We keep hearing the same thing from warehouses and removal crews: people wreck their backs on boxes that no machine will ever handle. I'd like us to build a passive waist lifting exoskeleton, worn on the back and hips, with no motors and no batteries. It has to do two jobs. It helps the wearer straighten up from a stoop, and it takes the weight of a carried load into the hips instead of through the arms and spine. Plan on 2,000 a year.

The rating is 60 kg, both carried upright and lifted from any stoop up to 75°. People snatch at loads, so allow for one and a half times that. With the trunk bent to 90° I want at least 20 N·m of help over both hips. The hips must still bend to 110°, go 20° back, and spread and twist by 30°. A typical box is 300 mm deep and is held against the belly. Some have hand holes of 89 x 25 mm, others only a flat bottom.

It should fit people of 160 to 190 cm with waists of 750 to 1,100 mm, in one size. Keep it under 3 kg, and no wider than 450 mm, so nobody catches on racking. When there's no load to carry, nothing may dangle. It'll see sweat, damp and dust every working day.

**Design reasoning**

## What 60 kg does to a worn frame

60 kg weighs 589 N. Upright it hangs down in front of the wearer. In a 45° stoop it pulls 416 N forward and 416 N down along the trunk, which is the harder case for the spine. A snatch makes all of this 1.5 times as large.

The help in rising is smaller: 20 N·m over two hips. The difficulty there is freedom, since the hips must bend, spread and twist.

## Where the load and the help run

| Choice | Taken | Also weighed | Why it loses |
|---|---|---|---|
| Path of the load | Two rigid arms over the shoulders, into a spine plate and a belt | Straps over the shoulders | All 589 N would land on the shoulders and go down the wearer's spine |
| Where the cords hang | 268 mm ahead of the plate, leaning 11° to the box | Plumb over the box's middle, about 400 mm ahead | The moment at the arms' roots in a 45° stoop rises from 178 to 233 N·m |
| Help in rising | Elastics behind the thighs | Sprung hip hinges with thigh bars | They must line up with the hip and need more joints for spread and twist |
| Spine | Shallow closed box | Flat plate of the same outline | At the waist it needs 10.5 mm just to stay at yield, about 1.4 kg |

The lean presses the box on the belt with 589 x tan 11° = 114 N, which also steadies it.

## Arms that thin toward the eye

Each arm carries 208 N forward and 208 N down. The eye lies 257 mm ahead of the root and 170 mm above it: 208 x 0.427 = 89 N·m per arm.

The arm is a solid horn, 24 mm wide at its root and 8 mm near the blade. Its depth stays at 20 to 23 mm beyond the root, because the main bending acts in that direction. Stress from this bending is about 65 MPa along most of the length. In carrying upright, with sideways bending added, it peaks at an estimated 125 MPa, or 188 MPa in a snatch, against the yield of 240 assured for forged 6061-T6.

Three M5 screws hold each arm from the body side, with 11.5 mm of thread in the arm. Hollow dowels round the two end screws take the side loads. Bending and roll pull the lowest screw with an estimated 2.4 kN, against about 5 kN of preload.

## A spine that works as a box

In the stoop the load turns the frame about the belt with 416 x (0.25 + 0.61) = 358 N·m. The back pad resists this about 370 mm higher up, with 965 N. The spine is worst off at the top of its waist, where it is 58 mm wide. The load brings 416 x (0.30 + 0.27) = 237 N·m there, and the three quarters of the pad above it take back 735 x 0.09 = 66 N·m, which leaves about 170 N·m.

A ribbed casting closed by a 1.5 mm sheet is 23.5 mm deep at the hub and 17.5 mm at the paddle. At the top of the waist its faces lie 21.3 mm apart, so each carries 8 kN: about 95 MPa in the sheet (56 x 1.5 mm) and 46 MPa in the cast skin (58 x 3 mm). Holes raise this to an estimated 170 and 97 MPa. The sheet is bonded and held by twenty M4 screws.

An adjustable spine would fit more backs, but its slide would sit in the waist, where up to 170 N·m pass. I keep one length, though 595 mm proves too long.

## Getting the weight into the hips

The belt is screwed to the spine through four flanged bushes, so it doesn't hang on the ends of its slots. Bearing on the 1.5 mm stiffener is 589 / (4 x 16 x 1.5) = 6 MPa, and 19 MPa with 30 kg on one arm alone. Outside each slot the belt turns 25° round a cast shoe toward the waist. Belt tension is an estimated 420 to 650 N, so the buckle is aluminium, rated 200 kg.

## The spring behind the thigh

The hip lies 95 mm ahead of the plate's rear face, and that is the elastic's lever. At 90° it stretches by 95 x 1.57, about 150 mm, or 71% of its 210 mm free length. Two latex strands of 30 x 2.5 mm, with a shear modulus of 0.7 MPa, pull 0.7 x 150 x (1.71 - 1/1.71²) = 144 N a leg.

| Hip bend | Needed, both legs | Given |
|---|---|---|
| 90° | 20 N·m | 27 N·m; 24 with strip 10% weak |
| 110° | free movement | 166 N a leg, 87% stretch |

The closed bars of the strap frames see 166 x 32 / 8 / 12.5 = 53 MPa at 110°. There is no hip bearing, so spread and twist stay free.

## Holding the box, and parking the hooks

Each lanyard has a 55 mm wide J hook, which enters the 89 x 25 mm hand hole. For flat bottoms, a rubber pad at the heel keeps the load 9.5 mm from the cord's line. A cam cleat sets the length of the 4 mm cord. Unclipped, hook and cord go into a zipped pouch on each front corner of the belt.

## Making 2,000 a year

| Pieces | Material | Process | What it asks of the shape |
|---|---|---|---|
| Spine plate | A380 | Die casting, then drilling and tapping | 2° draft, skin of 2.2 to 3 mm (5.5 at the branch tips), shoes and bosses cast in |
| Closing sheet | 6061-T6, 1.5 mm | Laser cut, rolled | Two plain curves |
| Arms | 6061-T6 | Forged, sole milled | One forging for both sides, 4° draft |
| Strap frames | 6061-T6, 3 mm | Laser cut, tumbled | Flat, closed bars |
| Hand hooks | 6061-T6 | Extruded, sawn, drilled | One constant section |
| Bushes | 6061-T6 at the belt, stainless 303 at the arms | Turned | Made from one end |
| Hub cover | ABS | Injection moulded | 2 mm wall, 8° taper |
| Pad covers, belt and cuff shells, pouches, hub surround | Fabric | Die cut; all but the surround sewn | Flat blanks |
| Pads, liners | Foam | Die cut | Even thickness |
| Belt stiffener | PET, 1.5 mm | Die cut, laid warm | Flat blank |
| Straps | Fabric webbing | Cut, folded, bar-tacked | Constant width |
| Leg elastics, keepers, hand straps | Natural rubber | Cut and joined into loops | Constant width |
| Hook grips | Natural rubber | Die cut | Flat rectangle |

A carbon spine would be lighter, but every one would need laying up, with bosses and shoes added. The die forms them in each shot.

Bought: screws, heat-set inserts, binding, zips, ladder locks, side-release buckles, the anchor pin and its clip, and snap hooks rated 125 kg. Paint, stainless screws and threadlocker in the aluminium guard against sweat and damp, but the belt's bushes are bare aluminium under stainless screws and must be anodised. Dust in the zips and cam cleats, and sweat on the latex, are still to be tested. There are no cables or hoses, only the two hand cords.

## Putting it together, and taking it apart

1. Bond and screw the closing sheet to the spine.
2. Work the shoulder loops through slits in the branch tips, and sew the underarm straps round their bars.
3. Set dowels and arms, and screw them from the body side.
4. Fit the hub's surround and cover.
5. Thread the finished belt and screw it on; fix the seat strap with its pin and clip.
6. Press on the back and lumbar pads.
7. Join the leg elastics round the bars of buckles and cuffs, then stow the lanyards.

The pads peel off to reach the screws. The belt is held by four screws and the seat strap by one clip, but the side straps join the two, so a seam has to be unpicked to take the belt out. A worn elastic is cut off and a new one joined in place.

## Checked against the brief

The model that follows doesn't yet have the changes called for here; all of them hold up its release.

| Target | Verdict |
|---|---|
| 60 kg, upright and to 75° of stoop | To be tested; the estimates hold with the belt tight, but only for single lifts: the casting's fatigue life, at 97 MPa beside its holes each time, is to be worked out |
| 1.5 times in a snatch | Missed with the belt slack: the underarm straps' bars would yield. With it tight, missed in the sheet, by an estimated 170 x 1.5 = 255 MPa beside its holes against the 240 assured for 6061-T6, and to be tested in the casting, which reaches 97 x 1.5 = 146 MPa against a yield of 160, too near for a brittle casting. The bars, the sheet, and the skin beside the holes, must be thickened; by how much is to be worked out |
| 20 N·m at 90° | To be tested: 24 N·m with the weakest strip on a lever of 95 mm, but a slim wearer gives less lever, and rubber gives back less than it takes. Under a lever of about 85 mm even the sum falls short, and the strip must be thicker |
| Hip movement | Missed at 110°, otherwise to be tested: no rigid part spans the hip, but at 110° the thigh comes up against the belt's front and the pouches. The belt's front must be cut away below, and its buckle straps and the pouches raised, as far as trials show |
| 300 mm box, hand hole, flat bottom | Depth met with cords leaning 11°, which puts the hooks 132 / tan 11° = 679 mm under the eyes, within the cords' 600 to 850; hand hole met by a hook 55 mm wide and 8 mm high with its grip; a flat bottom needs friction of 0.13 across the hook and, from the lean, 114 / 589 = 0.19 along it, 0.23 in all, to be tested |
| Waists of 750 to 1,100 mm | Met at the large end, with about 1,118 mm. Not shown at the small end: the belt's front ends meet at 745 mm, but each millimetre by which its foam gives adds about 5 mm. The belt must be shortened, by an amount to be worked out with the foam pressed |
| 160 to 190 cm | Missed for short backs: the frame is too long even at 175 cm |
| Under 3 kg | To be weighed with the changes made: 2.34 kg budgeted; a tally with the cast spine and solid arms gives about 2.7 kg, which leaves 0.3 kg for the changes |
| Under 450 mm wide | Met by the rigid frame, 365 mm over the arm tips; the belt on the largest waists is to be measured |
| Nothing dangling | Missed in part: the lanyards stow away, and elastic keepers hold the 60 mm chest tails, which would hang loose without them, but the belt's two adjusting tails hang free. On a 750 mm waist the buckle runs back to within about 3 mm of the pouch's step, which leaves no room for a keeper on the strap; where these tails go has to be worked out together with the belt's front |
| 2,000 a year | Suits the processes; not costed |

Weak spots, of which I accept only the last:

- **Back pad:** it presses with 965 N / 243 cm² = 40 kPa in a full lift at 45°, and with about 43 kPa in the worst stoop, near 68°. That is hard on the back. The pad must be larger and stiff-backed, until trials show that wearers can bear it daily.
- **Belt:** at 650 N it presses with about 140 kPa in its tightest bend. Taller, stiff-backed hip pads, put on after threading, must spread this, by the same trials.
- **Spine length:** on a 175 cm wearer the frame is an estimated 80 to 90 mm longer than the back. The underarm straps have to draw the shoulder pads down. The plate must be shortened as far as the arms still clear the shoulders at 190 cm, which costs the back pad some lever. If 160 cm still doesn't fit, would the buyer take two lengths?
- **Stiffness:** the eyes sag by an estimated 13 mm under 60 kg.

design.py (build123d, millimetres) builds the pieces and their assembly, and ends with product, the parts list, where each made piece names the folder of its shop programs. Its other words: bodies: what moves as one, the first standing still; joins: how the copies of a body hold; joints: a tree, each at 0 in the pose drawn; holds_by: the pair that keeps a setting, or hand, or load; flexible: thin and springy; cables: drawn only; order: each copy with the way it comes from, and how far; show: about six seconds of the product at work; stands: false if it is held, hung or bolted down; mounted: what a wall, door or bench holds; flexes: a piece that bends as the hinge; hosted: borne by the machine named in part_of; slings: cloth or cord fast to two bodies; part_of: the larger machine; seat: steadied by a rider; carries: the load of its use; yearly: how many are made in a year; spec: the ratings, loads, sizes and flows of such a product; turn: leaves its place by turning; drives: what moves each axis; tools: tool points with their payload. Part 1 of 2:

FILE: design.py
"""Passive waist lifting exoskeleton: a Y-shaped spine plate with two lifting arms, a harness, a belt, and elastic leg straps to two knee cuffs."""

import functools
import math

from build123d import *


# Heights count from the foot of the spine plate, depths from its rear face; the wearer stands on the +y side, and +x is the wearer's right.
FOOT_Z = 522  # the plate's foot above the cuffs' lower edge
HIP = (90, 95, -42)  # the wearer's right hip joint
HIP_BACK, HIP_BEND, HIP_SPREAD, SEAT_SWING = 20, 110, 30, 40
PAYLOAD = 60  # kg, between both arms
CORD_LEAN, STOOP = 11, 45  # the cords' lean to a box 300 deep that rests on the belt, and the stoop in which it is lifted

PLATE_EDGE = [(24, 0, 55), (76, 46, 70), (76, 140, 35), (30, 194, 75), (29, 392, 120), (51, 477, 60), (94, 527, 70), (116, 595, 9), (73, 595, 7), (59, 546, 70), (28, 516, 45)]  # right half: x, height, corner radius
SKIN, PADDLE_SKIN, RIM_R, DRAFT = 3, 2.2, 2, 2  # the skin thins from the hub down to the paddle
TIP_T, TIP_RAMP = 5.5, (570, 577)  # the skin thickens round the shoulder straps' slots
LUMBAR_H, LUMBAR_R, BACK_LEAN = 180, 300, 6  # the spine leans back above the paddle
CHEST_H, CHEST_R, HUB_LEAN = 345, 380, 9  # hub and branches lean forward
RIB_W, RIB_ROOT, RIB_BLEND = 2.6, 1.2, 2.5  # ribs on the body side
RIB_DEPTH, PADDLE_DEPTH = 22, 16  # they deepen with the moment, from the paddle up to the hub
PADDLE_RIB_X, WAIST_RIB_X = 26.5, 22
SIDE_RIB = [(PADDLE_RIB_X, 24, 0), (PADDLE_RIB_X, 136, 60), (WAIST_RIB_X, 165, 60), (WAIST_RIB_X, 392, 125), (46, 479, 0)]
HUB_LAND, HUB_LAND_W = [(27, 410, 0), SIDE_RIB[-1]], 4  # the side ribs widen beside the hub, where the back pad presses the closing sheet in and pries at its bond
OUTER_LAND = [(46, 479, 0), (88.5, 528, 14), (81, 546, 0)]  # wide ribs along both rims of a branch, which meet under its arm
INNER_LAND, NOTCH_RIB_H = [(76, 547, 0), (62.5, 541.5, 12), (38, 518, 40), (28, 513, 0)], 510.5  # a rib joins the inner lands under the notch
LAND_W, FOOT_RIB_W, YOKE_W, YOKE_L = 5, 5, 3.5, 28  # the yoke ties an arm's lowest screw to both lands
KNOT_AT, KNOT_D = (80, 520.5), 4  # a core hollows the knot of yoke and outer land
BULKHEAD = [(46, 479, 0), (28, 513, 0)]  # it keeps the box square where a branch leaves the hub
BOND_GAP = 0.15  # the crests stay so far under the screws' seats, as room for the epoxy
BACKING_T, BACKING_H = 1.5, 43  # the closing sheet and the height of its lower end
BACKING_EDGE = [(33, BACKING_H, 4), (33, 134, 20), (28, 160, 20), (28, 392, 60), (50, 477, 50), (93, 527, 20), (96, 571, 6), (76, 571, 6), (60, 545.5, 30), (29, 514, 40)]  # half width, height, corner radius
BACKING_WINDOW = (40, 68, 8)  # behind the belt, where nothing bends it
BACKING_SCREWS = [(21, 158), (20.5, 215), (20.5, 285), (23.5, 405), (46, 477), (58, 495), (70, 509), (28, 512.5), (43, 521), (55, 533)]  # x and height on the right half's crests
BACKING_SCREW, BACKING_HOLE, BACKING_BOSS_D = (4, 10, 7.6, 2.2, 2.5), 4.5, 8  # ISO 7380
THREAD_PAST, DRILL_PAST = 1.5, 3  # how far a tap and its drill go past a screw's tip
SEAM_H, SEAM_W, SEAM_DEPTH = (200, 404), 2.4, 0.6  # the fine groove down the spine
PANEL_EDGE, PANEL_DEPTH, PANEL_TAPER = [(39, 22, 5), (69, 49, 60), (69, 137, 28), (51, 158, 5), (39, 158, 5)], 0.7, 45  # the sunk panel round the slots of each flank
SLOT_R, SLOT_EDGE = 2.2, 0.8
BELT_SLOT_X, BELT_SLOT, BELT_SLOT_EDGE = 42, 85, 1.3  # the inner edge of a belt slot, its height and its chamfer
SHOE_X, SHOE_T, SHOE_R, SHOE_EDGE = (48, 66), 5.5, 20, 1.5  # the bar outside the slot is a shoe that stands forward, so that the belt runs straight
SHOE_WALLS, SHOE_WALL_T, SHOE_CLIP = ((-1, 61), (1, 67)), 3.5, 26  # the walls under and over the belt that carry it, how far out each runs, and the height of its clipped corner
CROSS_RIB_H, WALL_RAMP = 47, (35, 46)  # ribs carry the walls across the spine, the lower one above the anchor pin
SIDE_SLOT_AT, SIDE_SLOT_ANGLE, SIDE_SLOT = (54, 143.5), 25, (22, 4.5)
SIDE_PAD_AT, SIDE_PAD, SIDE_PAD_T = (42, 120), (40, 44, 4), 1.7  # a pad on the body side thickens the skin round that slot
SIDE_PAD_IN, SIDE_PAD_DRAFT = 0.5, 15  # how far within the rim it ends, and its draft at the slot
FOOT_SLOT_H, FOOT_SLOT = 33, (42, 5)
TIP_SLOT_AT, TIP_SLOT = (90, 582), (30, 5)
SLIT_W, SLIT_L, SLIT_SLANT = 2.5, 24, 20  # a ready-sewn shoulder loop is worked edgewise through this slit in its bar, which it then hides

# Arms. Each is a horn that thins from its root to a blade
ARM_FOOT, ARM_SPLAY, ARM_STAND = (70, 524), 20, 15  # the arm's line stands so far off the plate
ARM_STRAIGHT, ARM_BEND, ARM_R, ARM_ROLL = 64, 69.5, 110, 6.5  # the bend over the shoulder
ARM_ROWS = [  # along the arm's line, width, and where its back and its belly lie toward the plate
    (-14, 3, 12, 17), (-12, 11, 6, 20), (-7, 18, 1, 21), (2, 23, -3, 21), (20, 24, -6, 21), (42, 23, -10, 21), (52, 21, -11, 16), (62, 20, -12, 11),
    (95, 18, -12, 11), (140, 15, -12, 11), (200, 12, -11, 11), (300, 8, -10, 10), (365, 7, -10, 11), (385, 7, -10, 11), (397, 6, -10, 6), (404, 5, -9, 0), (406, 2, -7, -3),
]
ARM_FULL, ARM_DRAFT, ARM_SECTIONS = 2.4, 4, 64  # how full the section is (2 is an ellipse), its draft at the parting, and the sections of the loft
EYE_AT, EYE_D, EYE_SINK = 381, 9, 1  # the eye for the lanyard's snap hook lies ahead of chest and buckle, and is countersunk from both sides
ARM_SCREWS = (4, 24, 44)  # along the foot
ARM_SCREW, M5_HOLE, M5_BOSS_D = (5, 35, 9.5, 2.75, 3), 5.5, 10  # ISO 7380: thread, length, head diameter, head height, key
BUSH_D, BUSH_PLAY, BUSH_L, BUSH_SEAT = 8, 0.04, 7, 3.7  # hollow dowels round the end screws, seated so deep in plate and arm alike
LEAD_IN, SMALL_LEAD_IN = 0.5, 0.3  # chamfers

# Hub
HUB_H = 450
COVER_EDGE = [(24, -43, 12), (39, 9, 10), (18, 41, 8)]
COVER_H, COVER_WALL, COVER_TAPER, COVER_R = 9, 2, 8, 6  # the cover's depth
COVER_SCREWS = [(0, -18), (15, 20), (-15, 20)]  # only one hole lies where the hub narrows, and in its middle
BOSS_D, BOSS_HOLE, BOSS_DRAFT, BOSS_R = 7.5, 4.05, 0.7, 0.5  # for M3 heat-set inserts
COVER_SCREW, COVER_HOLE, NUT_D, NUT_L = (3, 10, 5.7, 1.65, 2), 3.4, 4, 5  # ISO 7380
COVER_PAD_D, COVER_PAD_T, COVER_PAD_TAPER = 17, 2, 60  # a pad on the skin makes up for each screw's hole
SURROUND_EDGE, SURROUND_T, SURROUND_SQUEEZE = [(26, -46, 14), (42, 9, 10), (22, 44, 8)], 2, 0.3
SURROUND_HOLE, COVER_REACH = 9, 8  # for the bosses, and for screw and driver in the closing sheet
BAND_W, BAND_OUT = 44, 69
WING_W, WING_UP, WING_ANGLE, WING_OUT = 48, 8, -17, 45
WING_TAPER, WING_R = (10, 3), (12, 30)
TAB_RETURN = 20

# Cloth
WEB_W, WEB_T = 20, 1.5  # webbing
CLOTH_T, FOAM_T, LUMBAR_FOAM = 1, 12, 8  # pad covers and their foam; the payload draws the spine off the lumbar pad, which is thinner
LAP, SHORT_LAP, LAP_GAP = 30, 20, 0.1  # bar-tacked laps
EYE_R, EYE_DIVE = 2, 50  # a strap's loop round a bar, and how steeply it returns to the strap
BAR_IN = 1.3  # how far a bar reaches past the start of the loop's turn
BIND_T, BIND_W, BIND_SINK = 0.5, 4, 0.3  # the tape that binds each edge: its stitches draw it so far into the cloth
HEM = 15  # the folded end that keeps a tail from running out of its lock or buckle
TAPE_T, TAPE_W, BACK_TAPE_L = 2, 25, 95  # hook tape under the pads, whose backs are loop-faced
LUMBAR_TAPE_W, LUMBAR_TAPE_L, LUMBAR_TAPE_H = 16, 70, 52  # one on each shoe
BACK_PAD_H, BACK_PAD_HEM, HEAD_HOLE = 322, 13, 12  # the pad's back is punched round the arm screws' heads
BACK_PAD_EDGE = [(0, 45, 6), (42, 42, 80), (75, 33, 30), (99, 46, 30), (120, 54, 30), (150, 53, 30), (202, 86, 30), (251, 101, 7), (251, 72, 7), (208, 50, 10)]  # along the pad, half width, corner radius
LUMBAR_EDGE = [(58, 42, 20), (77, 70, 40), (80, 147, 35), (47, 181, 40)]

# Shoulder harness
PAD_W, PAD_FOAM, PAD_NOSE = 40, 10, 14
PAD_TOP, PAD_RISE, PAD_ROLL, PAD_GAP = (86, 589.5), 5, 2.5, 9
PAD_WAY = [(45, -85, 120), (100, -28, 220)]  # straight, bend, radius: over the shoulder and round the chest
PAD_END = 60
LOOP_W, LOOP_SHORT = 25, 3
CHEST_STRAP_H, CHEST_W = 407, 15
CHEST_KEEPER_X = 48  # between the buckle and the tail's hem
CHEST_TAIL, UNDERARM_TAIL = 60, 40  # spare webbing; the underarm tail runs so far on past the strap's last bend, and lets out 150 in all
UNDERARM_WAY = [(46, 52, 30, 0), (25, 62, 30, 52), (44, 60, 25, -55)]  # straight, bend, radius, skew
UNDERARM_TUCK, UNDERARM_EYE, PAD_LOCK_H, TAIL_OFF = 3, 17, 262, 2  # past the tuck the tail lies so far off its strap

# Belt
BELT_H, BELT_W, BELT_T = 85, 82, 2
BELT_BACK, BELT_TURN = 56, 25  # it runs straight so far out, and turns so far round the shoe
BELT_WAY = [(72.5, 90 - BELT_TURN, 70), (31, 50, 79), (22, 40, 79)]  # straight, bend, radius: from the shoe round to the front
BELT_GAP = 126  # between its front ends, which meet at a girth of 745
STIFFENER_T, BELT_FOAM, FLANK_SKIP, FLANK_INSET, BELT_NOSE = 1.5, 8, 22, 2, 10
BOUND_END = 6  # the straight end of a belt pad or cuff
BELT_SCREW_UP, BELT_SCREW = 20, (5, 12, 9.5, 2.75, 3)  # four screws, above and below the belt's middle, ISO 7380
BELT_BUSH_D, BELT_BUSH_RIM, BELT_BUSH_FLOOR, BELT_HOLE = 16, (22, 1.5), 2, 16.2  # a flanged bush on each spreads the load into the belt
FRONT_W, PULL_X, PULL_END = 25, 55, -47

# Seat straps and legs
V_ANGLE, V_NECK, V_CROSS, V_JOG, V_JOG_R = 24.5, 40, 12, 12, 10
PIN_D, PIN_L, PIN_HOLE, PIN_HEAD, PIN_END = 6, 62, 6.2, (10, 2), 3  # a clevis pin through both ribs, which comes out to free the V strap
CLIP = (5, 11, 0.7)  # DIN 6799: groove, outside, thickness
ADJUSTER_H, KEEPER_H, KEEPER_W, TAIL_H = -37, -74, 10, -135  # the tail lets each junction down by 42 for a tall wearer
JUNCTION_H, JUNCTION_TILT = -162, 4
SIDE_SKEW, SIDE_WAY = 18, (30, 39, 30, 56)  # the side strap's fold round the buckle, and its twist toward the belt: straight, bend, radius, skew
FRAME_T, FRAME_BAR, FRAME_WINDOW, FRAME_R, WINDOW_R = 3, 5, 32, 5, 1  # junction buckle and cuff ring
JUNCTION_W, JUNCTION_END_W, JUNCTION_SIDE_R, JUNCTION_SLOT, JUNCTION_WEB = 44, 41, 30, 7.5, 3
RING_W, RING_SLOTS, RING_FOOT = 42, (8, 4), 109.5  # a frame of two slots like the junction buckle, and the height of its lower edge
ELASTIC_W, ELASTIC_T, ELASTIC_LAP, ELASTIC_IN = 30, 2.5, 45, 2  # a loop joined round the closed bars of buckle and ring, which reach so far into its turns
CUFF_AT, CUFF_R, CUFF_T = (110, 100), 65, 2
LINER_T, LINER_INSET = 5, 2
CUFF_BLEND, CUFF_BLEND_R, CUFF_OPEN = 28, 20, 15  # the blend from the flat under the tab, and half the opening in degrees
CUFF_PEAK, CUFF_SIDE = [(22, 116, 6), (48, 92, 60), (88, 78, 60)], 78
CLOSURE_W, CLOSURE_T, CLOSURE_Z, CLOSURE_NOSE, CLOSURE_SPAN = 64, 3, 41, 12, (-45, 110)  # hook tape, in degrees from the cuff's front: it closes girths of 345 to 460
TAB_W, TAB_END, TAB_NOSE = 31, 88, 11

# Bought strap hardware
LOCK_BAR, LOCK_T, LOCK_SLOTS, LOCK_SIDE = 4, 2, (5, 6), 2  # ladder lock for 20 mm webbing
CHEST_BUCKLE, BELT_BUCKLE = (15, 13, 8), (25, 18, 10)  # side-release, adjustable at both ends: webbing width, half length of the case, thickness

# Hand lanyards, unclipped from the arms and parked in two zipped pouches on the belt
HOOK_W, HOOK_T, HOOK_R, HOOK_SHANK, HOOK_SHELF, HOOK_LIP = 55, 3, 2, 87, 29, 4  # a J whose shelf is square to its shank; it enters a hand hole of 89 x 25
HOOK_HOLE, HOOK_HOLE_IN, CORD_SINK = 6, 7, 0.8  # for the cord's spliced eye, countersunk from both sides
GRIP_T, GRIP_L, GRIP_W = 5, 12, 52  # rubber at the heel, 1 above the lip: a flat bottom bears there and stays on from a friction of 0.13, and a rim drops behind the lip
HAND_AT, HAND_W, HAND_GAP, HAND_PLEAT = 48, 25, 2, 20  # an elastic loop keeps the hook on the hand; parked, its slack lies in a pleat
TUNNEL, TUNNEL_WALL = (27, 3), 1.6  # the loop's way through the shank
POUCH_X, POUCH_OUT, POUCH_BACK, POUCH_H, POUCH_R = (72, 169), 34, 22, 58, 1.5  # its ends, and how far its front and its back corner lie from the belt's front
POUCH_SEAM, POUCH_STEP = 18, (101, 11)  # it lies on so many degrees of the belt's last bend, then steps out, so that the buckle can run in under its nose
PARK_AT, ZIP_W = (166.5, 21), 8  # the hook's heel in it, likewise
CORD_D, COIL_R, COIL_TURNS, COIL_AT = 4, 27, 6, 36  # polyester braid of 3.5 kN in a coil of two layers; it hangs a hook 600 to 850 under its eye
SNAP_L, SNAP_W, SNAP_T, SNAP_BAR, SNAP_GATE, CLEAT_AT, CLEAT_CASE = 58, 30, 5, 6, 14, 17, (22, 14, 8)  # a bought snap hook whose cam cleat sets the cord's length


def sin(degrees):
    return math.sin(math.radians(degrees))


def cos(degrees):
    return math.cos(math.radians(degrees))


def tan(degrees):
    return math.tan(math.radians(degrees))


def both_halves(right):
    """The corners of an outline that is symmetric about x = 0."""
    return [*right, *((-x, y, r) for x, y, r in reversed(right))]


def both_sides(left):
    """The corners of a strip's outline that is symmetric about its middle line."""
    return [*((x, -y, r) for x, y, r in left), *reversed(left)]


def rounded(corners, close=True):
    """A wire through corners (x, y, radius), each rounded."""
    points, edges, ends = [Vector(x, y) for x, y, _ in corners], [], []
    for k, (here, (_, _, radius)) in enumerate(zip(points, corners)):
        back, ahead = (points[k - 1] - here).normalized(), (points[(k + 1) % len(points)] - here).normalized()
        half = back.get_angle(ahead) / 2
        reach = radius / tan(half) if radius else 0
        ends.append((here + back * reach, here + (back + ahead).normalized() * (radius / sin(half) - radius) if radius else None, here + ahead * reach))
    for k, (first, middle, last) in enumerate(ends):
        if (k or close) and (first - ends[k - 1][2]).length > 1e-6:
            edges.append(Edge.make_line(ends[k - 1][2], first))
        if middle is not None:
            edges.append(Edge.make_three_point_arc(first, middle, last))
    return Wire(edges)


def looking_up(wire):
    face = Face(wire)
    return face if face.normal_at().Z > 0 else -face


def outline(corners):
    """A face, looking up, within rounded corners."""
    return looking_up(rounded(corners))


def frame(origin, along, normal):
    return Location(Plane(origin, x_dir=along, z_dir=normal))


def sided(place, side):
    """A place on the wearer's right (side 1), or its mirror image on the left (-1), whose y is turned round."""
    plane = Plane(place)
    return frame(*((side * v.X, v.Y, v.Z) for v in (plane.origin, plane.x_dir, plane.z_dir)))


def level(height):
    return Plane.XY.offset(height)


class Route:
    """The way of a strip of cloth, in straights and bends. At each place x runs along the strip's middle and z is its normal; a positive bend turns toward z."""

    def __init__(self, start, thick, width):
        self.start, self.here, self.thick, self.width = start, start, thick, width
        self.length, self.moves, self.bends, self.flats, self.shape = 0, [], [], [], None

    def allowance(self, angle, radius):
        return math.radians(abs(angle)) * (radius + self.thick / 2)

    def through(self, angle, radius, skew):
        """From the start of a bend to its end; a skew bend is a piece of a helix."""
        centre = math.copysign(radius + self.thick / 2, angle)
        return Rot(Z=skew) * Pos(0, -self.allowance(angle, radius) * tan(skew), centre) * Rot(Y=-angle) * Pos(Z=-centre) * Rot(Z=-skew)

    def run(self, length):
        self.moves.append((length,))
        self.flats.append(self.here)
        self.here, self.length = self.here * Pos(X=length), self.length + length
        return self

    def bend(self, angle, radius, skew=0):
        self.moves.append((angle, radius, skew))
        self.bends.append((self.here, self.length, angle, radius, skew))
        self.here, self.length = self.here * self.through(angle, radius, skew), self.length + self.allowance(angle, radius) / cos(skew)
        return self

    def follow(self, way):
        for straight, *bend in way:
            self.run(straight).bend(*bend)
        return self

    def until(self, plane, after=Location()):
        """Runs straight until the strip's middle lies in the plane, or will do so after a further move."""
        return self.run((plane.origin - (self.here * after).position).dot(plane.z_dir) / Plane(self.here).x_dir.dot(plane.z_dir))

    def onto(self, plane, radius):
        """Runs straight, then bends so as to lie in the plane, facing its way."""
        now = Plane(self.here)
        x, y, z = (plane.z_dir.dot(v) for v in (now.x_dir, now.y_dir, now.z_dir))
        skew = round(math.degrees(math.atan(y / x)), 6)
        angle = math.degrees(math.atan2(-x * cos(skew) - y * sin(skew), z))
        return self.until(plane, self.through(angle, radius, skew)).bend(angle, radius, skew)

    def eye(self, bar, lap, way=1):
        """Turns back round a bar of that width, on the side of z or (way -1) the other, and laps onto itself."""
        onto = Plane(self.here * Pos(Z=way * (self.thick + LAP_GAP)) * Rot(Y=180))
        self.bend(way * 180, max(EYE_R, self.thick)).run(bar).bend(way * EYE_DIVE, self.thick)
        return self.onto(onto, self.thick).run(lap)

    def hem(self, way=-1):
        """Folds the end back and stitches it down."""
        return self.eye(LOCK_BAR - BAR_IN, HEM, way)

    def back_round(self, bend):
        """As a tail that lies on its own strap, runs back to one of the strap's bends and follows it."""
        place, _, angle, radius, skew = bend
        self.until(Plane(place * self.through(angle, radius, skew) * Rot(Z=skew) * Rot(Y=90)))
        return self.bend(-angle, radius - math.copysign(self.thick + LAP_GAP, angle), -skew)

    def turned(self):
        """The same strip from its other end, to be carried on past its start."""
        other = Route(self.here * Rot(Z=180), self.thick, self.width)
        for move in reversed(self.moves):
            other.run(*move) if len(move) == 1 else other.bend(*move)
        return other

    def layer(self, under, thick, width=None):
        """A further layer along the same way, whose nearer face lies so far from this one's middle."""
        off = under + math.copysign(thick / 2, under)
        other = Route(self.start * Pos(Z=off), thick, width or self.width)
        for move in self.moves:
            other.run(*move) if len(move) == 1 else other.bend(move[0], move[1] + (self.thick - thick) / 2 - math.copysign(1, move[0]) * off, move[2])
        return other

    def cut(self, corners):
        """Gives the strip an outline of its own in the flat."""
        self.shape = corners
        return self

    def nosed(self, first, last):
        """Rounds the strip's first and last end."""
        half = self.width / 2
        return self.cut([(0, -half, first), (self.length, -half, last), (self.length, half, last), (0, half, first)])

    def blank(self):
        """The corners (x, y, radius) of the flat blank."""
        return self.shape or [(x, y * self.width / 2, 0) for x, y in ((0, -1), (self.length, -1), (self.length, 1), (0, 1))]


def folded(route, side=1, grow=0, faces=None):
    """The flat blank folded along its route from the origin: each flat is extruded, each bend revolved or lofted. Side -1 gives its mirror image.
    The blank may be grown all round, and its two faces may lie at other heights over the route."""
    blank, home = outline(route.blank()), route.start.inverse()
    if grow:
        blank = Face(blank.outer_wire().offset_2d(grow))
    low, high = blank.bounding_box().min.Y - 0.1, blank.bounding_box().max.Y + 0.1
    under, over = faces or (-route.thick / 2, route.thick / 2)

    def crease(at, skew):
        return [Vector(at - y * tan(skew), y) for y in (low, high)]

    def section(place, at, skew):
        a, b = (v.center() for v in blank.intersect(Edge.make_line(*crease(at, skew))).vertices().sort_by(Axis.Y))
        return home * place * Pos(X=-at) * Face(Wire.make_polygon([end + Vector(0, 0, z) for end, z in ((a, under), (b, under), (b, over), (a, over))]))

    with BuildPart() as strip:
        behind = crease(-1, 0)
        for place, at, angle, radius, skew in [*route.bends, (route.here, route.length, 0, 0, 0)]:
            with BuildSketch(home * place * Pos(-at, 0, under)) as flat:
                add(blank)
                Polygon(behind[0], *crease(at + (not angle), skew), behind[1], align=None, mode=Mode.INTERSECT)
            extrude(flat.sketch, over - under)
            if angle:
                span, steps = route.allowance(angle, radius) / cos(skew), max(4, round(abs(angle) / 4), round(radius / 40))
                behind = crease(at + span, skew)
                first, last = section(place, at, skew), section(place * route.through(angle, radius, skew), at + span, skew)
                if skew or abs(first.area - last.area) > 1e-4:
                    loft([section(place * route.through(angle * k / steps, radius, skew), at + span * k / steps, skew) for k in range(steps + 1)])
                else:
                    centre = Plane(home * place * Pos(Z=math.copysign(radius + route.thick / 2, angle)))
                    revolve(first, Axis(centre.origin, centre.y_dir * -math.copysign(1, angle)), abs(angle))
    return strip.part if side > 0 else mirror(strip.part, Plane.XZ)


def punched(route, *holes):
    """A folded strip with holes (places on the plate, diameter) through it."""
    with BuildPart() as strip:
        add(folded(route))
        for places, d in holes:
            with Locations(*(route.start.inverse() * place for place in places)):
                Cylinder(d / 2, 3 * BOX_DEPTH, mode=Mode.SUBTRACT)
    return strip.part


def binding(route, under, over):
    """A tape folded round the edge of a pad, whose faces lie at those heights over the route."""
    with BuildPart() as tape:
        add(folded(route, grow=BIND_T, faces=(under - BIND_T, over + BIND_T)))
        add(folded(route, faces=(under, over)), mode=Mode.SUBTRACT)
        add(folded(route, grow=-BIND_W, faces=(under - 2 * BIND_T, over + 2 * BIND_T)), mode=Mode.SUBTRACT)
    return tape.part


# Places on the plate
CHEST_Y = -(CHEST_H - LUMBAR_H) * tan(BACK_LEAN)


def on_hub(x, height):
    """A place on the rear face of the hub and branches: y runs up the plate, z out behind."""
    return frame((x, CHEST_Y + (height - CHEST_H) * tan(HUB_LEAN), height), (1, 0, 0), (0, -cos(HUB_LEAN), sin(HUB_LEAN)))


def on_paddle(x, height):
    return frame((x, 0, height), (1, 0, 0), (0, -1, 0))


def arm_foot(side):
    """On the plate under the arm's lower end: y runs along the foot."""
    return on_hub(side * ARM_FOOT[0], ARM_FOOT[1]) * Rot(Z=-side * ARM_SPLAY)


def arm_place(side):
    """The arm's own frame: z along its foot, and its bend toward y."""
    return arm_foot(side) * Rot(X=-90) * Rot(Z=-side * ARM_ROLL) * Pos(Y=-ARM_STAND)


def arm_sole(side):
    """The arm's flat sole in its own frame: y runs along it, z into the arm."""
    return arm_place(side).inverse() * arm_foot(side)


def on_arm(along):
    """A place on the arm's line, in its own frame: z runs along it, y toward its belly."""
    turn = min(max(math.degrees((along - ARM_STRAIGHT) / ARM_R), 0), ARM_BEND)
    return Pos(0, ARM_R, ARM_STRAIGHT) * Rot(X=-turn) * Pos(0, -ARM_R, along - ARM_STRAIGHT - ARM_R * math.radians(turn))


def spine_curve(paddle, hub, low=-40, high=640):
    """Corners (y, height, radius) of the plate's side view, so far in front of its rear face at the paddle and at the hub."""
    kink, turn = -BACK_LEAN / 2, (HUB_LEAN - BACK_LEAN) / 2
    lumbar, chest = paddle / cos(BACK_LEAN / 2), hub / cos((HUB_LEAN + BACK_LEAN) / 2)
    return [(paddle, low, 0), (lumbar * cos(kink), LUMBAR_H - lumbar * sin(kink), LUMBAR_R + paddle), (CHEST_Y + chest * cos(turn), CHEST_H - chest * sin(turn), CHEST_R - hub), (on_hub(0, high).position.Y + hub / cos(HUB_LEAN), high, 0)]


CREST = spine_curve(PADDLE_DEPTH, RIB_DEPTH)
CREST_WAIST = Vector(CREST[2][:2]) - Vector(CREST[1][:2])
CREST_LEAN = math.degrees(math.atan2(-CREST_WAIST.X, CREST_WAIST.Y))


def on_crest(x, height):
    """A place on the ribs' crests, where the plate is straight: z points into the rib."""
    (y, start, _), lean = (CREST[1], 0) if height < LUMBAR_H else (CREST[1], -CREST_LEAN) if height < CHEST_H else (CREST[2], HUB_LEAN)
    return Pos(x, y + (height - start) * tan(lean), height) * Rot(X=90 - lean)


HUB = on_hub(0, HUB_H)
SIDES = (1, -1)
BOX_DEPTH, PADDLE_BOX = RIB_DEPTH + BACKING_T, PADDLE_DEPTH + BACKING_T
BELT_INSIDE = PADDLE_BOX + BELT_T + STIFFENER_T
SHOE_REAR = BELT_INSIDE + BIND_T
SHOE_FRONT = SHOE_REAR + SHOE_T
EYE = on_arm(EYE_AT) * Rot(Y=90)
EYE_W = next(width for along, width, *_ in ARM_ROWS if along > EYE_AT)
EYE_MOUTHS = [EYE * Rot(X=turn) * Pos(Z=EYE_W / 2) for turn in (0, 180)]
ARM_SCREW_PLACES = [arm_foot(side) * Pos(0, along, -RIB_DEPTH) for side in SIDES for along in ARM_SCREWS]
BUSH_PLACES = [arm_foot(side) * Pos(Y=along) for side in SIDES for along in ARM_SCREWS[::2]]
BACKING_SCREW_PLACES = [on_crest(side * x, height) for side in SIDES for x, height in BACKING_SCREWS]
BELT_SCREW_PLACES = [on_crest(side * PADDLE_RIB_X, BELT_H + up * BELT_SCREW_UP) for side in SIDES for up in SIDES]
COVER_SCREW_PLACES = [HUB * Pos(at) for at in COVER_SCREWS]
SLOTS = [(on_paddle(0, FOOT_SLOT_H), FOOT_SLOT), *((on_paddle(side * SIDE_SLOT_AT[0], SIDE_SLOT_AT[1]) * Rot(Z=side * (SIDE_SLOT_ANGLE - 90)), SIDE_SLOT) for side in SIDES)]
OPEN_SLOTS = [(on_hub(side * TIP_SLOT_AT[0], TIP_SLOT_AT[1]), TIP_SLOT, -side) for side in SIDES]


def skin_front():
    """The skin's body side, where the dies part."""
    tips = [((on_hub(0, height) * Pos(Z=-depth)).position.Y, height, 0) for depth, height in zip((SKIN, TIP_T, TIP_T), (*TIP_RAMP, 640))]
    return spine_curve(PADDLE_SKIN, SKIN)[:3] + tips


def slab(corners, width=300):
    with BuildPart() as across:
        with BuildSketch(Plane.YZ):
            add(outline(corners))
        extrude(amount=width / 2, both=True)
    return across.part


# The sheet that closes the spine lies on the ribs' crests. The box is sized for 60 kg in any stoop up to 75 degrees, of which 45 is the worst:
# the casting, in tension, works at 45 to 60 MPa and at 97 beside a hole, so a take-up of 1.5 g leaves it under its yield of 160. The sheet, in compression,
# works at 75 to 110 and buckles at four times the load. The lands pass 4 to 7 MPa of shear to it, or 700 N a screw if the epoxy is left out of account.
LUMBAR_RUN, CHEST_RUN = CREST[1][2] * tan(CREST_LEAN / 2), CREST[2][2] * tan((HUB_LEAN + CREST_LEAN) / 2)
crest = Route(frame((0, PADDLE_DEPTH, BACKING_H), (0, 0, 1), (0, 1, 0)), 0, 0)
crest.follow([(CREST[1][1] - LUMBAR_RUN - BACKING_H, -CREST_LEAN, CREST[1][2]), (CREST_WAIST.length - LUMBAR_RUN - CHEST_RUN, HUB_LEAN + CREST_LEAN, CREST[2][2])])
CHEST_END = crest.here
backing = crest.layer(0, BACKING_T)
BACKING_FLAT = [(height - BACKING_H if height < LUMBAR_H else backing.length + (height - CHEST_END.position.Z) / cos(HUB_LEAN), half, r) for half, height, r in BACKING_EDGE]
backing.run(max(BACKING_FLAT)[0] - backing.length)
BACKING_HOLES = [(ARM_SCREW_PLACES + BELT_SCREW_PLACES, M5_HOLE), (BACKING_SCREW_PLACES, BACKING_HOLE), (COVER_SCREW_PLACES, COVER_REACH)]

# Routes of the cloth, on the wearer's right
BAR_MID = WEB_T / 2 + EYE_R  # from a strap's middle to the middle of the bar in its loop
LOCK_HOLD = LOCK_BAR - BAR_IN
LOCK_LIFT = 1.5 * WEB_T + LAP_GAP  # a lock's outer bar lies on the tail
LOCK_MID = LOCK_BAR + LOCK_SLOTS[0]  # from a ladder lock's upper end to its middle bar
LOCK_L = 3 * LOCK_BAR + sum(LOCK_SLOTS)
PAD_T = PAD_FOAM + 2 * CLOTH_T

# The V strap: its fold goes through the foot slot and round the anchor pin; its legs lie on the paddle and end at the adjusters.
SEAT_PLANE = Plane(on_paddle(0, 0)).offset(WEB_T / 2)
V_LAYER = (WEB_T + LAP_GAP) / 2
V_NECK_L = ((PIN_D + WEB_T) / 2 * cos(V_NECK) - V_LAYER - 1.5 * WEB_T * (1 - cos(V_NECK))) / sin(V_NECK) / cos(V_ANGLE)
V_FOLD = [(0, -V_NECK, WEB_T, -V_ANGLE), (V_NECK_L, 180 + 2 * V_NECK, PIN_D / 2, -V_ANGLE), (V_NECK_L, -V_NECK, WEB_T, -V_ANGLE)]
V_DRIFT = Route(Location(), WEB_T, WEB_W).follow(V_FOLD).length * sin(V_ANGLE) / 2
V_END = level(ADJUSTER_H + (LOCK_L - LOCK_BAR / 2 - LOCK_HOLD) * cos(V_ANGLE))
UNDER_SEAT = Plane(SEAT_PLANE.location * Rot(Y=180))
v_strap = Route(frame((V_DRIFT, PADDLE_SKIN, FOOT_SLOT_H - V_LAYER), (-sin(V_ANGLE), cos(V_ANGLE), 0), (0, 0, 1)), WEB_T, WEB_W).follow(V_FOLD)
PIN_PLACE = Pos((PIN_END + CLIP[2] - PIN_L) / 2, (v_strap.bends[1][0] * Pos(Z=(PIN_D + WEB_T) / 2)).position.Y, FOOT_SLOT_H) * Rot(Y=90)
v_strap.onto(UNDER_SEAT.offset(-2 * V_LAYER), WEB_T + 2 * V_LAYER).run(V_CROSS).bend(V_JOG, V_JOG_R).onto(UNDER_SEAT, V_JOG_R).until(V_END).eye(LOCK_HOLD, SHORT_LAP, -1)
v_strap = v_strap.turned().onto(SEAT_PLANE, WEB_T).until(V_END)
ADJUSTER = v_strap.here * Pos(X=-LOCK_HOLD)
v_strap.eye(LOCK_HOLD, SHORT_LAP)

# The belt is screwed to the spine on the body side, runs straight out through its slots, and turns round the shoes toward the waist.
# The payload enters its stiffener edgewise through four bushes: 6 MPa at 60 kg, and 19 MPa with 30 kg on one arm alone.
# The straight run sinks by 3 to 7 against the hips, at 28 MPa. It holds each shoe with 240 to 275 N, which gives 66 MPa at the shoe's root.
FRONT_END = Plane.YZ.offset(BELT_GAP / 2)
BELT_MIDDLE = frame((0, PADDLE_BOX + BELT_T / 2, BELT_H), (1, 0, 0), (0, 1, 0))
BELT_ROUND = [(BELT_BACK, BELT_TURN, SHOE_R + BIND_T + STIFFENER_T), *BELT_WAY]
belt_side = Route(BELT_MIDDLE, BELT_T, BELT_W).follow(BELT_ROUND).until(FRONT_END)
belt = belt_side.turned().follow(BELT_ROUND).until(Plane.YZ.offset(-BELT_GAP / 2)).turned()
flank = Route(belt_side.flats[1] * Pos(X=FLANK_SKIP), BELT_T, BELT_W).follow([(BELT_WAY[0][0] - FLANK_SKIP, *BELT_WAY[0][1:]), *BELT_WAY[1:]]).until(FRONT_END.offset(FLANK_INSET))
stiffener = belt.layer(BELT_T / 2, STIFFENER_T)
belt_foam = flank.layer(BELT_T / 2 + STIFFENER_T, BELT_FOAM, BELT_W - 2 * FLANK_INSET)
belt_lining = flank.layer(BELT_T / 2 + STIFFENER_T + BELT_FOAM, CLOTH_T, BELT_W - 2 * FLANK_INSET)
FLANK_T = BELT_T + STIFFENER_T + BELT_FOAM + CLOTH_T


def buckle_bar(size):
    """From the middle of a side-release buckle to the loaded edge of its bars."""
    return size[1] + 5


# Each front strap is sewn to the belt from its rear end to the pouch's step, turns in the buckle, and hangs down from a mitred fold.
TAIL_FOLD = (-180, WEB_T, 45)
BELT_FRONT = belt_side.flats[-1] * Pos(Z=-(BELT_T + WEB_T) / 2) * Rot(X=180)
belt_strap = Route(BELT_FRONT * Rot(Z=180), WEB_T, FRONT_W).bend(-BELT_WAY[-1][1], BELT_WAY[-1][2] + BELT_T).run(BELT_WAY[-1][0]).turned()
belt_strap.until(Plane.YZ.offset(buckle_bar(BELT_BUCKLE) + BAR_IN)).eye(LOCK_HOLD, 0).until(Plane.YZ.offset(PULL_X), belt_strap.through(*TAIL_FOLD)).bend(*TAIL_FOLD)
belt_strap.until(level(PULL_END + EYE_R + WEB_T)).hem(1)

# The side strap is plain webbing: from its tail round the adjuster's middle bar, down round the junction buckle, and up to the belt.
JUNCTION_L = 2 * FRAME_BAR + 2 * JUNCTION_SLOT + JUNCTION_WEB
side_strap = Route(ADJUSTER * Pos(X=LOCK_MID + BAR_IN) * Rot(Z=180), WEB_T, WEB_W).eye(LOCK_HOLD, 0).until(level(TAIL_H)).hem().turned()
side_strap.until(level(JUNCTION_H + JUNCTION_L / 2 - FRAME_BAR + BAR_IN))
JUNCTION_X = (side_strap.here * side_strap.through(-90, EYE_R, -SIDE_SKEW)).position.X + (JUNCTION_L / 2 - FRAME_BAR - EYE_R) * sin(JUNCTION_TILT)
side_strap.bend(-180, EYE_R, -SIDE_SKEW).follow([SIDE_WAY]).onto(Plane(belt_side.flats[1]).offset(FLANK_T - BELT_T / 2 + WEB_T / 2), SIDE_WAY[2]).until(level(BELT_H - BELT_W / 2 + LAP))
JUNCTION = on_paddle(JUNCTION_X, JUNCTION_H) * Pos(Z=-EYE_R) * Rot(Z=JUNCTION_TILT)


def sleeve(place, across, deep, width):
    """A closed loop of elastic tape round a section of that size, which lies under the place; its ends lap."""
    flat = across - 2 * CLOTH_T
    tape = Route(place * Pos(-flat / 4, 0, CLOTH_T / 2), CLOTH_T, width)
    return tape.follow([(0.75 * flat, -90, CLOTH_T), (deep - 2 * CLOTH_T, -90, CLOTH_T), (flat, -90, CLOTH_T), (deep - CLOTH_T + LAP_GAP, -90, CLOTH_T)]).run(0.75 * flat)


KEEPER_AT = ADJUSTER * Pos((ADJUSTER.position.Z - KEEPER_H) / cos(V_ANGLE), 0, -WEB_T / 2) * Rot(Z=90) * Rot(X=180)
keeper = sleeve(KEEPER_AT, WEB_W + TAIL_OFF, 2 * WEB_T, KEEPER_W)

# The cuff: a flat behind the knee for its tab, then round to the opening in front.
CUFF_MID = CUFF_R - CUFF_T / 2
CUFF_FLAT = (CUFF_MID - CUFF_BLEND_R - CUFF_T / 2) * sin(CUFF_BLEND) - LINER_T * cos(CUFF_BLEND)
CUFF_REAR = (CUFF_MID - CUFF_BLEND_R - CUFF_T / 2) * cos(CUFF_BLEND) + LINER_T * sin(CUFF_BLEND) + CUFF_BLEND_R + CUFF_T / 2
CUFF_CENTRE = Pos(*CUFF_AT, -FOOT_Z)
CUFF_WAY = [(CUFF_FLAT, CUFF_BLEND, CUFF_BLEND_R), (LINER_T, 180 - CUFF_BLEND - CUFF_OPEN, CUFF_R - CUFF_T)]
cuff = Route(CUFF_CENTRE * frame((0, -CUFF_REAR, 0), (1, 0, 0), (0, 1, 0)), CUFF_T, CUFF_SIDE).follow(CUFF_WAY).run(BOUND_END).turned().follow(CUFF_WAY).run(BOUND_END)
liner = cuff.layer(CUFF_T / 2, LINER_T)
closure = Route(CUFF_CENTRE * Rot(Z=-CLOSURE_SPAN[0]) * frame((0, CUFF_R + CLOSURE_T / 2, CLOSURE_Z), (1, 0, 0), (0, -1, 0)), CLOSURE_T, CLOSURE_W)
closure = closure.bend(CLOSURE_SPAN[1] - CLOSURE_SPAN[0], CUFF_R).run(CLOSURE_NOSE + 1).turned().run(CLOSURE_NOSE + 1)
TAB_Y = -CUFF_REAR - (CUFF_T + WEB_T) / 2
RING_L = 2 * FRAME_BAR + sum(RING_SLOTS) + JUNCTION_WEB
RING = CUFF_CENTRE * frame((0, TAB_Y - BAR_MID, RING_FOOT + RING_L / 2), (1, 0, 0), (0, -1, 0))
cuff_tab = Route(CUFF_CENTRE * frame((0, TAB_Y, TAB_END), (0, 0, 1), (0, -1, 0)), WEB_T, TAB_W).run(RING_FOOT + FRAME_BAR - BAR_IN - TAB_END).eye(FRAME_BAR - BAR_IN, 0).until(level(TAB_END - FOOT_Z))

# The leg elastic runs round the junction buckle's lower bar and the cuff ring's upper bar; its ends lap on the side of the thigh, and are cold-vulcanised.
# It is the only spring: solid latex strip of 50 Shore A (shear modulus 0.7 MPa), bought at 70 N +-10 % for 70 % of stretch and paired by force.
# Its two strands have 150 mm2 and, less the lap, 210 of free length. At 90 degrees it is stretched by 150, or 71 %, and pulls 144 N:
# 27 N m for both legs on a lever of 95. At 110 degrees it is 183, 87 % and 166 N, which the closed bars bear at 53 MPa.
ELASTIC_TOP = (JUNCTION * Pos(Y=FRAME_BAR - ELASTIC_IN - JUNCTION_L / 2)).position
ELASTIC_SPAN = (RING * Pos(Y=RING_L / 2 - FRAME_BAR + ELASTIC_IN)).position - ELASTIC_TOP
ELASTIC_LEG = (ELASTIC_SPAN.length + ELASTIC_LAP) / 2
elastic = Route(frame(ELASTIC_TOP, ELASTIC_SPAN, ELASTIC_SPAN.cross(Plane(JUNCTION).x_dir)) * Pos(Z=1.5 * ELASTIC_T), ELASTIC_T, ELASTIC_W)
elastic = elastic.run(ELASTIC_SPAN.length).bend(-180, ELASTIC_T).run(ELASTIC_LEG).turned().bend(-180, ELASTIC_T + (ELASTIC_T + LAP_GAP) / 2).run(ELASTIC_LEG)

# The shoulder pad leaves the branch tip between the two layers of its loop.
PAD_ROOT = Pos(on_hub(*PAD_TOP).position) * Rot(Y=-PAD_ROLL) * frame((0, 0, 0), (0, cos(PAD_RISE), sin(PAD_RISE)), (0, -sin(PAD_RISE), cos(PAD_RISE)))
pad_foam = Route(PAD_ROOT * Pos(X=PAD_GAP), PAD_FOAM, PAD_W).follow(PAD_WAY).run(PAD_END)
pad_cover, pad_lining = pad_foam.layer(PAD_FOAM / 2, CLOTH_T), pad_foam.layer(-PAD_FOAM / 2, CLOTH_T)
LOOP_REACH, LOOP_LEAN = PAD_GAP + PAD_WAY[0][0] - LOOP_SHORT, HUB_LEAN + PAD_RISE
loop = Route(PAD_ROOT * Pos(LOOP_REACH, PAD_TOP[0] - TIP_SLOT_AT[0], (PAD_T + WEB_T) / 2) * Rot(Z=180), WEB_T, LOOP_W)
loop.until(Plane(HUB).offset(WEB_T / 2 + LAP_GAP), loop.through(LOOP_LEAN - 90, WEB_T, 0)).bend(LOOP_LEAN - 90, WEB_T)
loop.onto(Plane(PAD_ROOT * Pos(Z=-(PAD_T + WEB_T) / 2) * Rot(X=180)), WEB_T).until(Plane(loop.start * Rot(Y=90)))

# The chest strap is sewn round the pad's outer edge and across its front.
CHEST_FACE = Plane(pad_foam.flats[1]).offset((PAD_T + WEB_T) / 2)
CHEST_AT = CHEST_FACE.origin + CHEST_FACE.x_dir * ((CHEST_STRAP_H - CHEST_FACE.origin.Z) / CHEST_FACE.x_dir.Z)
CHEST_WAY = frame(CHEST_AT, (-1, 0, 0), (0, CHEST_FACE.z_dir.Y, CHEST_FACE.z_dir.Z))
chest_strap = Route(CHEST_WAY * Rot(Z=180), WEB_T, CHEST_W).run(PAD_W / 2 - 0.5).bend(-90, WEB_T).run(PAD_T - 2 * WEB_T).turned()
chest_strap.until(Plane.YZ.offset(buckle_bar(CHEST_BUCKLE) + BAR_IN)).eye(LOCK_HOLD, CHEST_TAIL).hem()
chest_keeper = sleeve(CHEST_WAY * Pos(CHEST_AT.X - CHEST_KEEPER_X, 0, LOCK_LIFT) * Rot(Z=90), CHEST_W + TAIL_OFF, 2 * WEB_T, KEEPER_W)

# The underarm strap: looped through the paddle, round the ribs, and up to the ladder lock on the pad's front; its tail runs back along it, through a keeper.
PAD_FRONT = Plane(pad_foam.flats[2]).offset((PAD_T + WEB_T) / 2)
underarm = Route(on_paddle(*SIDE_SLOT_AT) * Rot(Z=SIDE_SLOT_ANGLE + 180) * Pos(-SIDE_SLOT[1] / 2 - LEAD_IN, 0, WEB_T / 2 + EYE_R - (PADDLE_SKIN + SIDE_PAD_T) / 2) * Rot(X=180), WEB_T, WEB_W).eye(UNDERARM_EYE, SHORT_LAP).turned()
underarm.follow(UNDERARM_WAY).onto(PAD_FRONT, UNDERARM_TUCK).until(level(PAD_LOCK_H))
PAD_LOCK = underarm.here * Rot(Z=180) * Pos(X=-LOCK_MID - BAR_IN)
UNDER_FLAT, UNDER_BEND = underarm.flats[-2], underarm.bends[-2]
underarm.eye(LOCK_HOLD, 0).onto(Plane(UNDER_FLAT * Pos(Z=WEB_T + LAP_GAP) * Rot(Y=180)), UNDERARM_TUCK + WEB_T + LAP_GAP).back_round(UNDER_BEND).run(UNDERARM_TAIL).hem()
TAIL_KEEPER = UNDER_FLAT * Pos(WEB_W + KEEPER_W / 2, TAIL_OFF / 2, LOCK_LIFT) * Rot(Z=90) * KEEPER_AT.inverse() * keeper.start
lock_tab = Route(PAD_LOCK * Pos(X=LOCK_HOLD - LAP), WEB_T, WEB_W).run(LAP).eye(LOCK_HOLD, SHORT_LAP)

# The surround's three tabs wrap round the spine and are stuck on its closing sheet. The back pad lies on that sheet, up to the branches' tips.
# With 60 kg its 240 cm2 bear 590 N or 25 kPa in carrying, and 960 N or 40 kPa for the moment of a lift from the stoop.
SURROUND_PLACE = HUB * Pos(Z=SURROUND_T / 2)
SURROUND_TABS = [Route(start, SURROUND_T, width).run(out).bend(-180, BOX_DEPTH / 2).run(TAB_RETURN) for start, width, out in ((Rot(Z=90), BAND_W, BAND_OUT), (Pos(Y=WING_UP) * Rot(Z=WING_ANGLE), WING_W, WING_OUT), (Pos(Y=WING_UP) * Rot(Z=180 - WING_ANGLE), WING_W, WING_OUT))]


def up_the_back(length):
    """A way along the ribs' crests, up from the back pad's lower end."""
    way = Route(CHEST_END * Rot(Z=180), 0, 0).bend(math.degrees((CHEST_END.position.Z - BACK_PAD_H - BACK_PAD_HEM) / CREST[2][2]), CREST[2][2]).run(BACK_PAD_HEM).turned()
    return way.run(length - way.length)


back_way = up_the_back(max(BACK_PAD_EDGE)[0])
back_tape = up_the_back(BACK_TAPE_L).layer(BACKING_T, TAPE_T, TAPE_W)
back_backing = back_way.layer(BACKING_T + TAPE_T, CLOTH_T)
back_foam = back_way.layer(BACKING_T + TAPE_T + CLOTH_T, FOAM_T)
back_cover = back_way.layer(BACKING_T + TAPE_T + CLOTH_T + FOAM_T, CLOTH_T)
lumbar_tape = Route(frame((sum(SHOE_X) / 2, SHOE_FRONT + TAPE_T / 2, LUMBAR_TAPE_H), (0, 0, 1), (0, 1, 0)), TAPE_T, LUMBAR_TAPE_W).run(LUMBAR_TAPE_L)
LUMBAR_PLACE = on_paddle(0, 0) * Pos(Z=-SHOE_FRONT - TAPE_T - CLOTH_T)
lumbar = Route(LUMBAR_PLACE * Rot(Z=90), 0, 0).run(LUMBAR_EDGE[-1][1]).cut([(height, -x, r) for x, height, r in both_halves(LUMBAR_EDGE)])

# Each pouch fills a front corner of the belt. In it the hook's shelf points toward the belt, and coil and snap hook lie behind its shank.
FRONT_Y = belt_side.here.position.Y
HOOK_PLACE = frame((PARK_AT[0], FRONT_Y + PARK_AT[1], BELT_H), (-1, 0, 0), (0, -1, 0))

pouch = Route(belt_side.flats[3] * Pos(Z=-(BELT_T + CLOTH_T) / 2 - WEB_T) * Rot(X=180), CLOTH_T, POUCH_H).run(BELT_WAY[-1][0]).bend(-POUCH_SEAM, BELT_WAY[-1][2] + BELT_T + WEB_T)
for x, y, normal in ((POUCH_STEP[0], 0, (1, 0, 0)), (0, POUCH_STEP[1], (0, 1, 0)), (POUCH_X[0], 0, (1, 0, 0)), (0, POUCH_OUT, (0, -1, 0)), (POUCH_X[1], 0, (-1, 0, 0)), (0, -POUCH_BACK, (0, 1, 0))):
    pouch.onto(Plane((x, FRONT_Y + y, 0), z_dir=normal), POUCH_R)
pouch.onto(Plane(pouch.start * Pos(Z=CLOTH_T + LAP_GAP)), POUCH_R).run(HEM)
GUSSET_PLACE = Pos(POUCH_X[0], FRONT_Y, BELT_H)
GUSSET_EDGE = [
    (*tuple((GUSSET_PLACE.inverse() * place * Pos(outer * tan(abs(angle) / 2), 0, -CLOTH_T / 2)).position)[:2], outer)
    for place, _, angle, radius, _ in pouch.bends for outer in [radius + CLOTH_T * (angle > 0)]
]
pouch_zip = Route(Pos(Z=(POUCH_H - ZIP_W) / 2 + CLOTH_T) * pouch.flats[4] * Pos(Z=-CLOTH_T), CLOTH_T, ZIP_W)
pouch_zip.follow([(pouch.moves[k][0], 90, POUCH_R + CLOTH_T) for k in (8, 10)]).run(pouch.moves[12][0])
TUNNEL_OUT = HOOK_T - 2 * TUNNEL_WALL - TUNNEL[1]

# The hand strap is a loop for hands of 180 to 245 round. Its lap lies in the tunnel, and its pleat on the shank.
HAND_FLAT, HAND_DEEP = HOOK_W - CLOTH_T, HAND_GAP + TUNNEL_WALL - 2 * CLOTH_T
hand_strap = Route(Pos(HAND_AT, -HAND_FLAT / 4, TUNNEL_OUT + TUNNEL_WALL + CLOTH_T / 2) * Rot(Z=90), CLOTH_T, HAND_W)
hand_strap.follow([(0.75 * HAND_FLAT, -90, CLOTH_T), (HAND_DEEP, -90, CLOTH_T), ((HAND_FLAT + HAND_PLEAT) / 2, 180, CLOTH_T), (HAND_PLEAT, -180, CLOTH_T), ((HAND_FLAT + HAND_PLEAT) / 2, -90, CLOTH_T)])
hand_strap.onto(Plane(hand_strap.start * Pos(Z=CLOTH_T + LAP_GAP)), CLOTH_T).run(0.75 * HAND_FLAT)


# The blanks that aren't plain lengths of tape
closure.nosed(CLOSURE_NOSE, CLOSURE_NOSE)
cuff_tab.nosed(TAB_NOSE, TAB_NOSE)
for layer in (belt, stiffener):
    layer.nosed(BELT_NOSE, BELT_NOSE)
for layer in (belt_foam, belt_lining):
    layer.nosed(BOUND_END - 1, BELT_NOSE)
for layer in (pad_cover, pad_foam, pad_lining):
    layer.nosed(PAD_NOSE / 2, PAD_NOSE)
for layer in (back_backing, back_foam, back_cover):
    layer.cut(both_sides([(along * layer.length / back_way.length, half, r) for along, half, r in BACK_PAD_EDGE]))
backing.cut(both_sides(BACKING_FLAT))
for layer, inset in ((cuff, 0), (liner, LINER_INSET)):
    edge = [(layer.length / 2, inset + BIND_T, 0), (layer.length / 2, CUFF_SIDE - inset, 0), *((x, z - inset, r) for x, z, r in reversed(CUFF_PEAK))]
    layer.cut([(layer.length / 2 + x, z, r) for x, z, r in both_halves(edge)])
for wing, side in zip(SURROUND_TABS[1:], SIDES):
    upper, lower = ([(0, half, 0), (WING_OUT - WING_TAPER[0], half, WING_R[0]), (WING_OUT + BOX_DEPTH, half - math.copysign(taper, half), WING_R[1]), (wing.length, half - math.copysign(taper, half), 0)] for half, taper in zip((side * WING_W / 2, -side * WING_W / 2), WING_TAPER))
    wing.cut([*lower, *reversed(upper)])


def backing_window():
    width, height, radius = BACKING_WINDOW
    return outline(both_sides([(BELT_H - BACKING_H + up * height / 2, width / 2, radius) for up in SIDES]))


def make_spine_backing():
    with BuildPart() as sheet:
        add(punched(backing, *BACKING_HOLES))
        with BuildSketch():
            add(backing_window())
        extrude(amount=BACKING_T, both=True, mode=Mode.SUBTRACT)
    return sheet.part


def make_v_strap():
    return folded(v_strap)


def make_keeper():
    return folded(keeper)


def make_leg_elastic():
    return folded(elastic)


def make_cuff_tab():
    return folded(cuff_tab)


def make_cuff_shell():
    return folded(cuff)


def make_cuff_liner():
    return folded(liner)


def make_cuff_closure():
    return folded(closure)


def make_belt_shell():
    return punched(belt, (BELT_SCREW_PLACES, BELT_HOLE))


def make_belt_stiffener():
    return punched(stiffener, (BELT_SCREW_PLACES, BELT_HOLE))


def make_belt_foam():
    return folded(belt_foam)


def make_belt_lining():
    return folded(belt_lining)


def make_hook_pouch():
    return folded(pouch)


def make_pouch_gusset():
    with BuildPart() as gusset:
        with BuildSketch():
            add(outline(GUSSET_EDGE))
        extrude(amount=CLOTH_T / 2, both=True)
    return gusset.part


def make_pouch_zip():
    return folded(pouch_zip)


def make_hand_strap():
    return folded(hand_strap)


def make_shoulder_foam():
    return folded(pad_foam)


def make_shoulder_cover():
    return folded(pad_cover)


def make_shoulder_lining():
    return folded(pad_lining)


def make_shoulder_loop():
    return folded(loop)


def make_chest_strap():
    return folded(chest_strap)


def make_chest_keeper():
    return folded(chest_keeper)


def make_lock_tab():
    return folded(lock_tab)


def make_back_pad_backing():
    return punched(back_backing, (ARM_SCREW_PLACES, HEAD_HOLE))


def make_back_pad_foam():
    return folded(back_foam)


def make_back_pad_cover():
    return folded(back_cover)


def make_back_pad_tape():
    return folded(back_tape)


def make_lumbar_tape():
    return folded(lumbar_tape)


def make_belt_binding():
    return binding(belt, BIND_SINK - BELT_T / 2, BELT_T / 2 + STIFFENER_T)


def make_belt_pad_binding():
    return binding(belt_foam, 2 * BIND_T - BELT_FOAM / 2, BELT_FOAM / 2 + CLOTH_T - BIND_SINK)


def make_cuff_binding():
    return binding(cuff, BIND_SINK - CUFF_T / 2, CUFF_T / 2 + LINER_T - BIND_SINK)


def make_shoulder_binding():
    return binding(pad_foam, BIND_SINK - PAD_T / 2, PAD_T / 2 - BIND_SINK)


def make_back_pad_binding():
    return binding(back_foam, BIND_SINK - CLOTH_T - FOAM_T / 2, FOAM_T / 2 + CLOTH_T - BIND_SINK)


def make_lumbar_binding():
    return binding(lumbar, BIND_SINK - LUMBAR_FOAM - CLOTH_T, CLOTH_T - BIND_SINK)


def make_belt_strap(side):
    return folded(belt_strap, side)


def make_side_strap(side):
    return folded(side_strap, side)


def make_underarm_strap(side):
    return folded(underarm, side)


def traced(corners, width):
    """A band with round ends along a line through rounded corners."""
    return looking_up(rounded(corners, close=False).offset_2d(width / 2))


def drafted(face, neutral, toward):
    """A face, seen from behind, drawn through the plate's depth: true to size at the neutral depth, and narrowing toward the front (1) or the rear (-1)."""
    reach = 30
    with BuildPart() as prism:
        with BuildSketch(Plane((0, neutral - toward * reach, 0), x_dir=(-toward, 0, 0), z_dir=(0, toward, 0))):
            add(face)
            offset(amount=reach * tan(DRAFT))
        extrude(amount=2 * reach, taper=DRAFT)
    return prism.part


def from_behind(place):
    """Where a place lies in the plate's outline."""
    return place.position.X, place.position.Z


def along_draw(place):
    """A place on the plate, turned square to the way the dies open."""
    return frame(place.position, (Plane(place).x_dir.X, 0, Plane(place).x_dir.Z), (0, -1, 0))


def plate_skin():
    with BuildPart() as skin:
        add(drafted(outline(both_halves(PLATE_EDGE)), 10, -1))
        add(slab(spine_curve(0, 0) + skin_front()[::-1]), mode=Mode.INTERSECT)
        rear = [e for f in skin.faces() if f.normal_at().Y < -0.9 for e in f.edges()]
        fillet([e for e in rear if rear.count(e) == 1], RIM_R)
        with BuildSketch(Plane(on_paddle(0, 0))):
            add(outline(PANEL_EDGE))
            mirror(about=Plane.YZ)
        extrude(amount=-PANEL_DEPTH, taper=PANEL_TAPER, mode=Mode.SUBTRACT)
        for place, size, *_ in SLOTS + OPEN_SLOTS:
            with BuildSketch(along_draw(place) * Pos(Z=-2 * SKIN - 1)):
                RectangleRounded(*size, SLOT_R)
            extrude(amount=2 * SKIN + 3, taper=-DRAFT, mode=Mode.SUBTRACT)
            fillet(skin.edges(Select.LAST).group_by(Axis(place.position, Plane(place).z_dir), tol_digits=2)[-1], SLOT_EDGE)
        for place, _, way in OPEN_SLOTS:
            with BuildSketch(along_draw(place) * Pos(Z=-3 * SKIN) * Rot(Z=way * SLIT_SLANT)):
                Rectangle(SLIT_W, SLIT_L, align=(Align.CENTER, Align.MIN))
            extrude(amount=4 * SKIN, taper=-DRAFT, mode=Mode.SUBTRACT)
    return skin.part


def at_crest(width, height):
    """A rib's width at the paddle's depth, if its draft is to leave it so wide on the crest at that height."""
    return width + 2 * tan(DRAFT) * (on_crest(0, height).position.Y - PADDLE_DEPTH)


# A boss stands along the dies' pull, and its screw's leaning hole crosses its middle at some depth.
BOSSES = [
    (from_behind(place * Pos(Z=depth)), d)
    for places, d, depth in ((ARM_SCREW_PLACES, M5_BOSS_D + 2, RIB_DEPTH / 2), (BELT_SCREW_PLACES, M5_BOSS_D, 0), (BACKING_SCREW_PLACES, BACKING_BOSS_D, 4)) for place in places
]
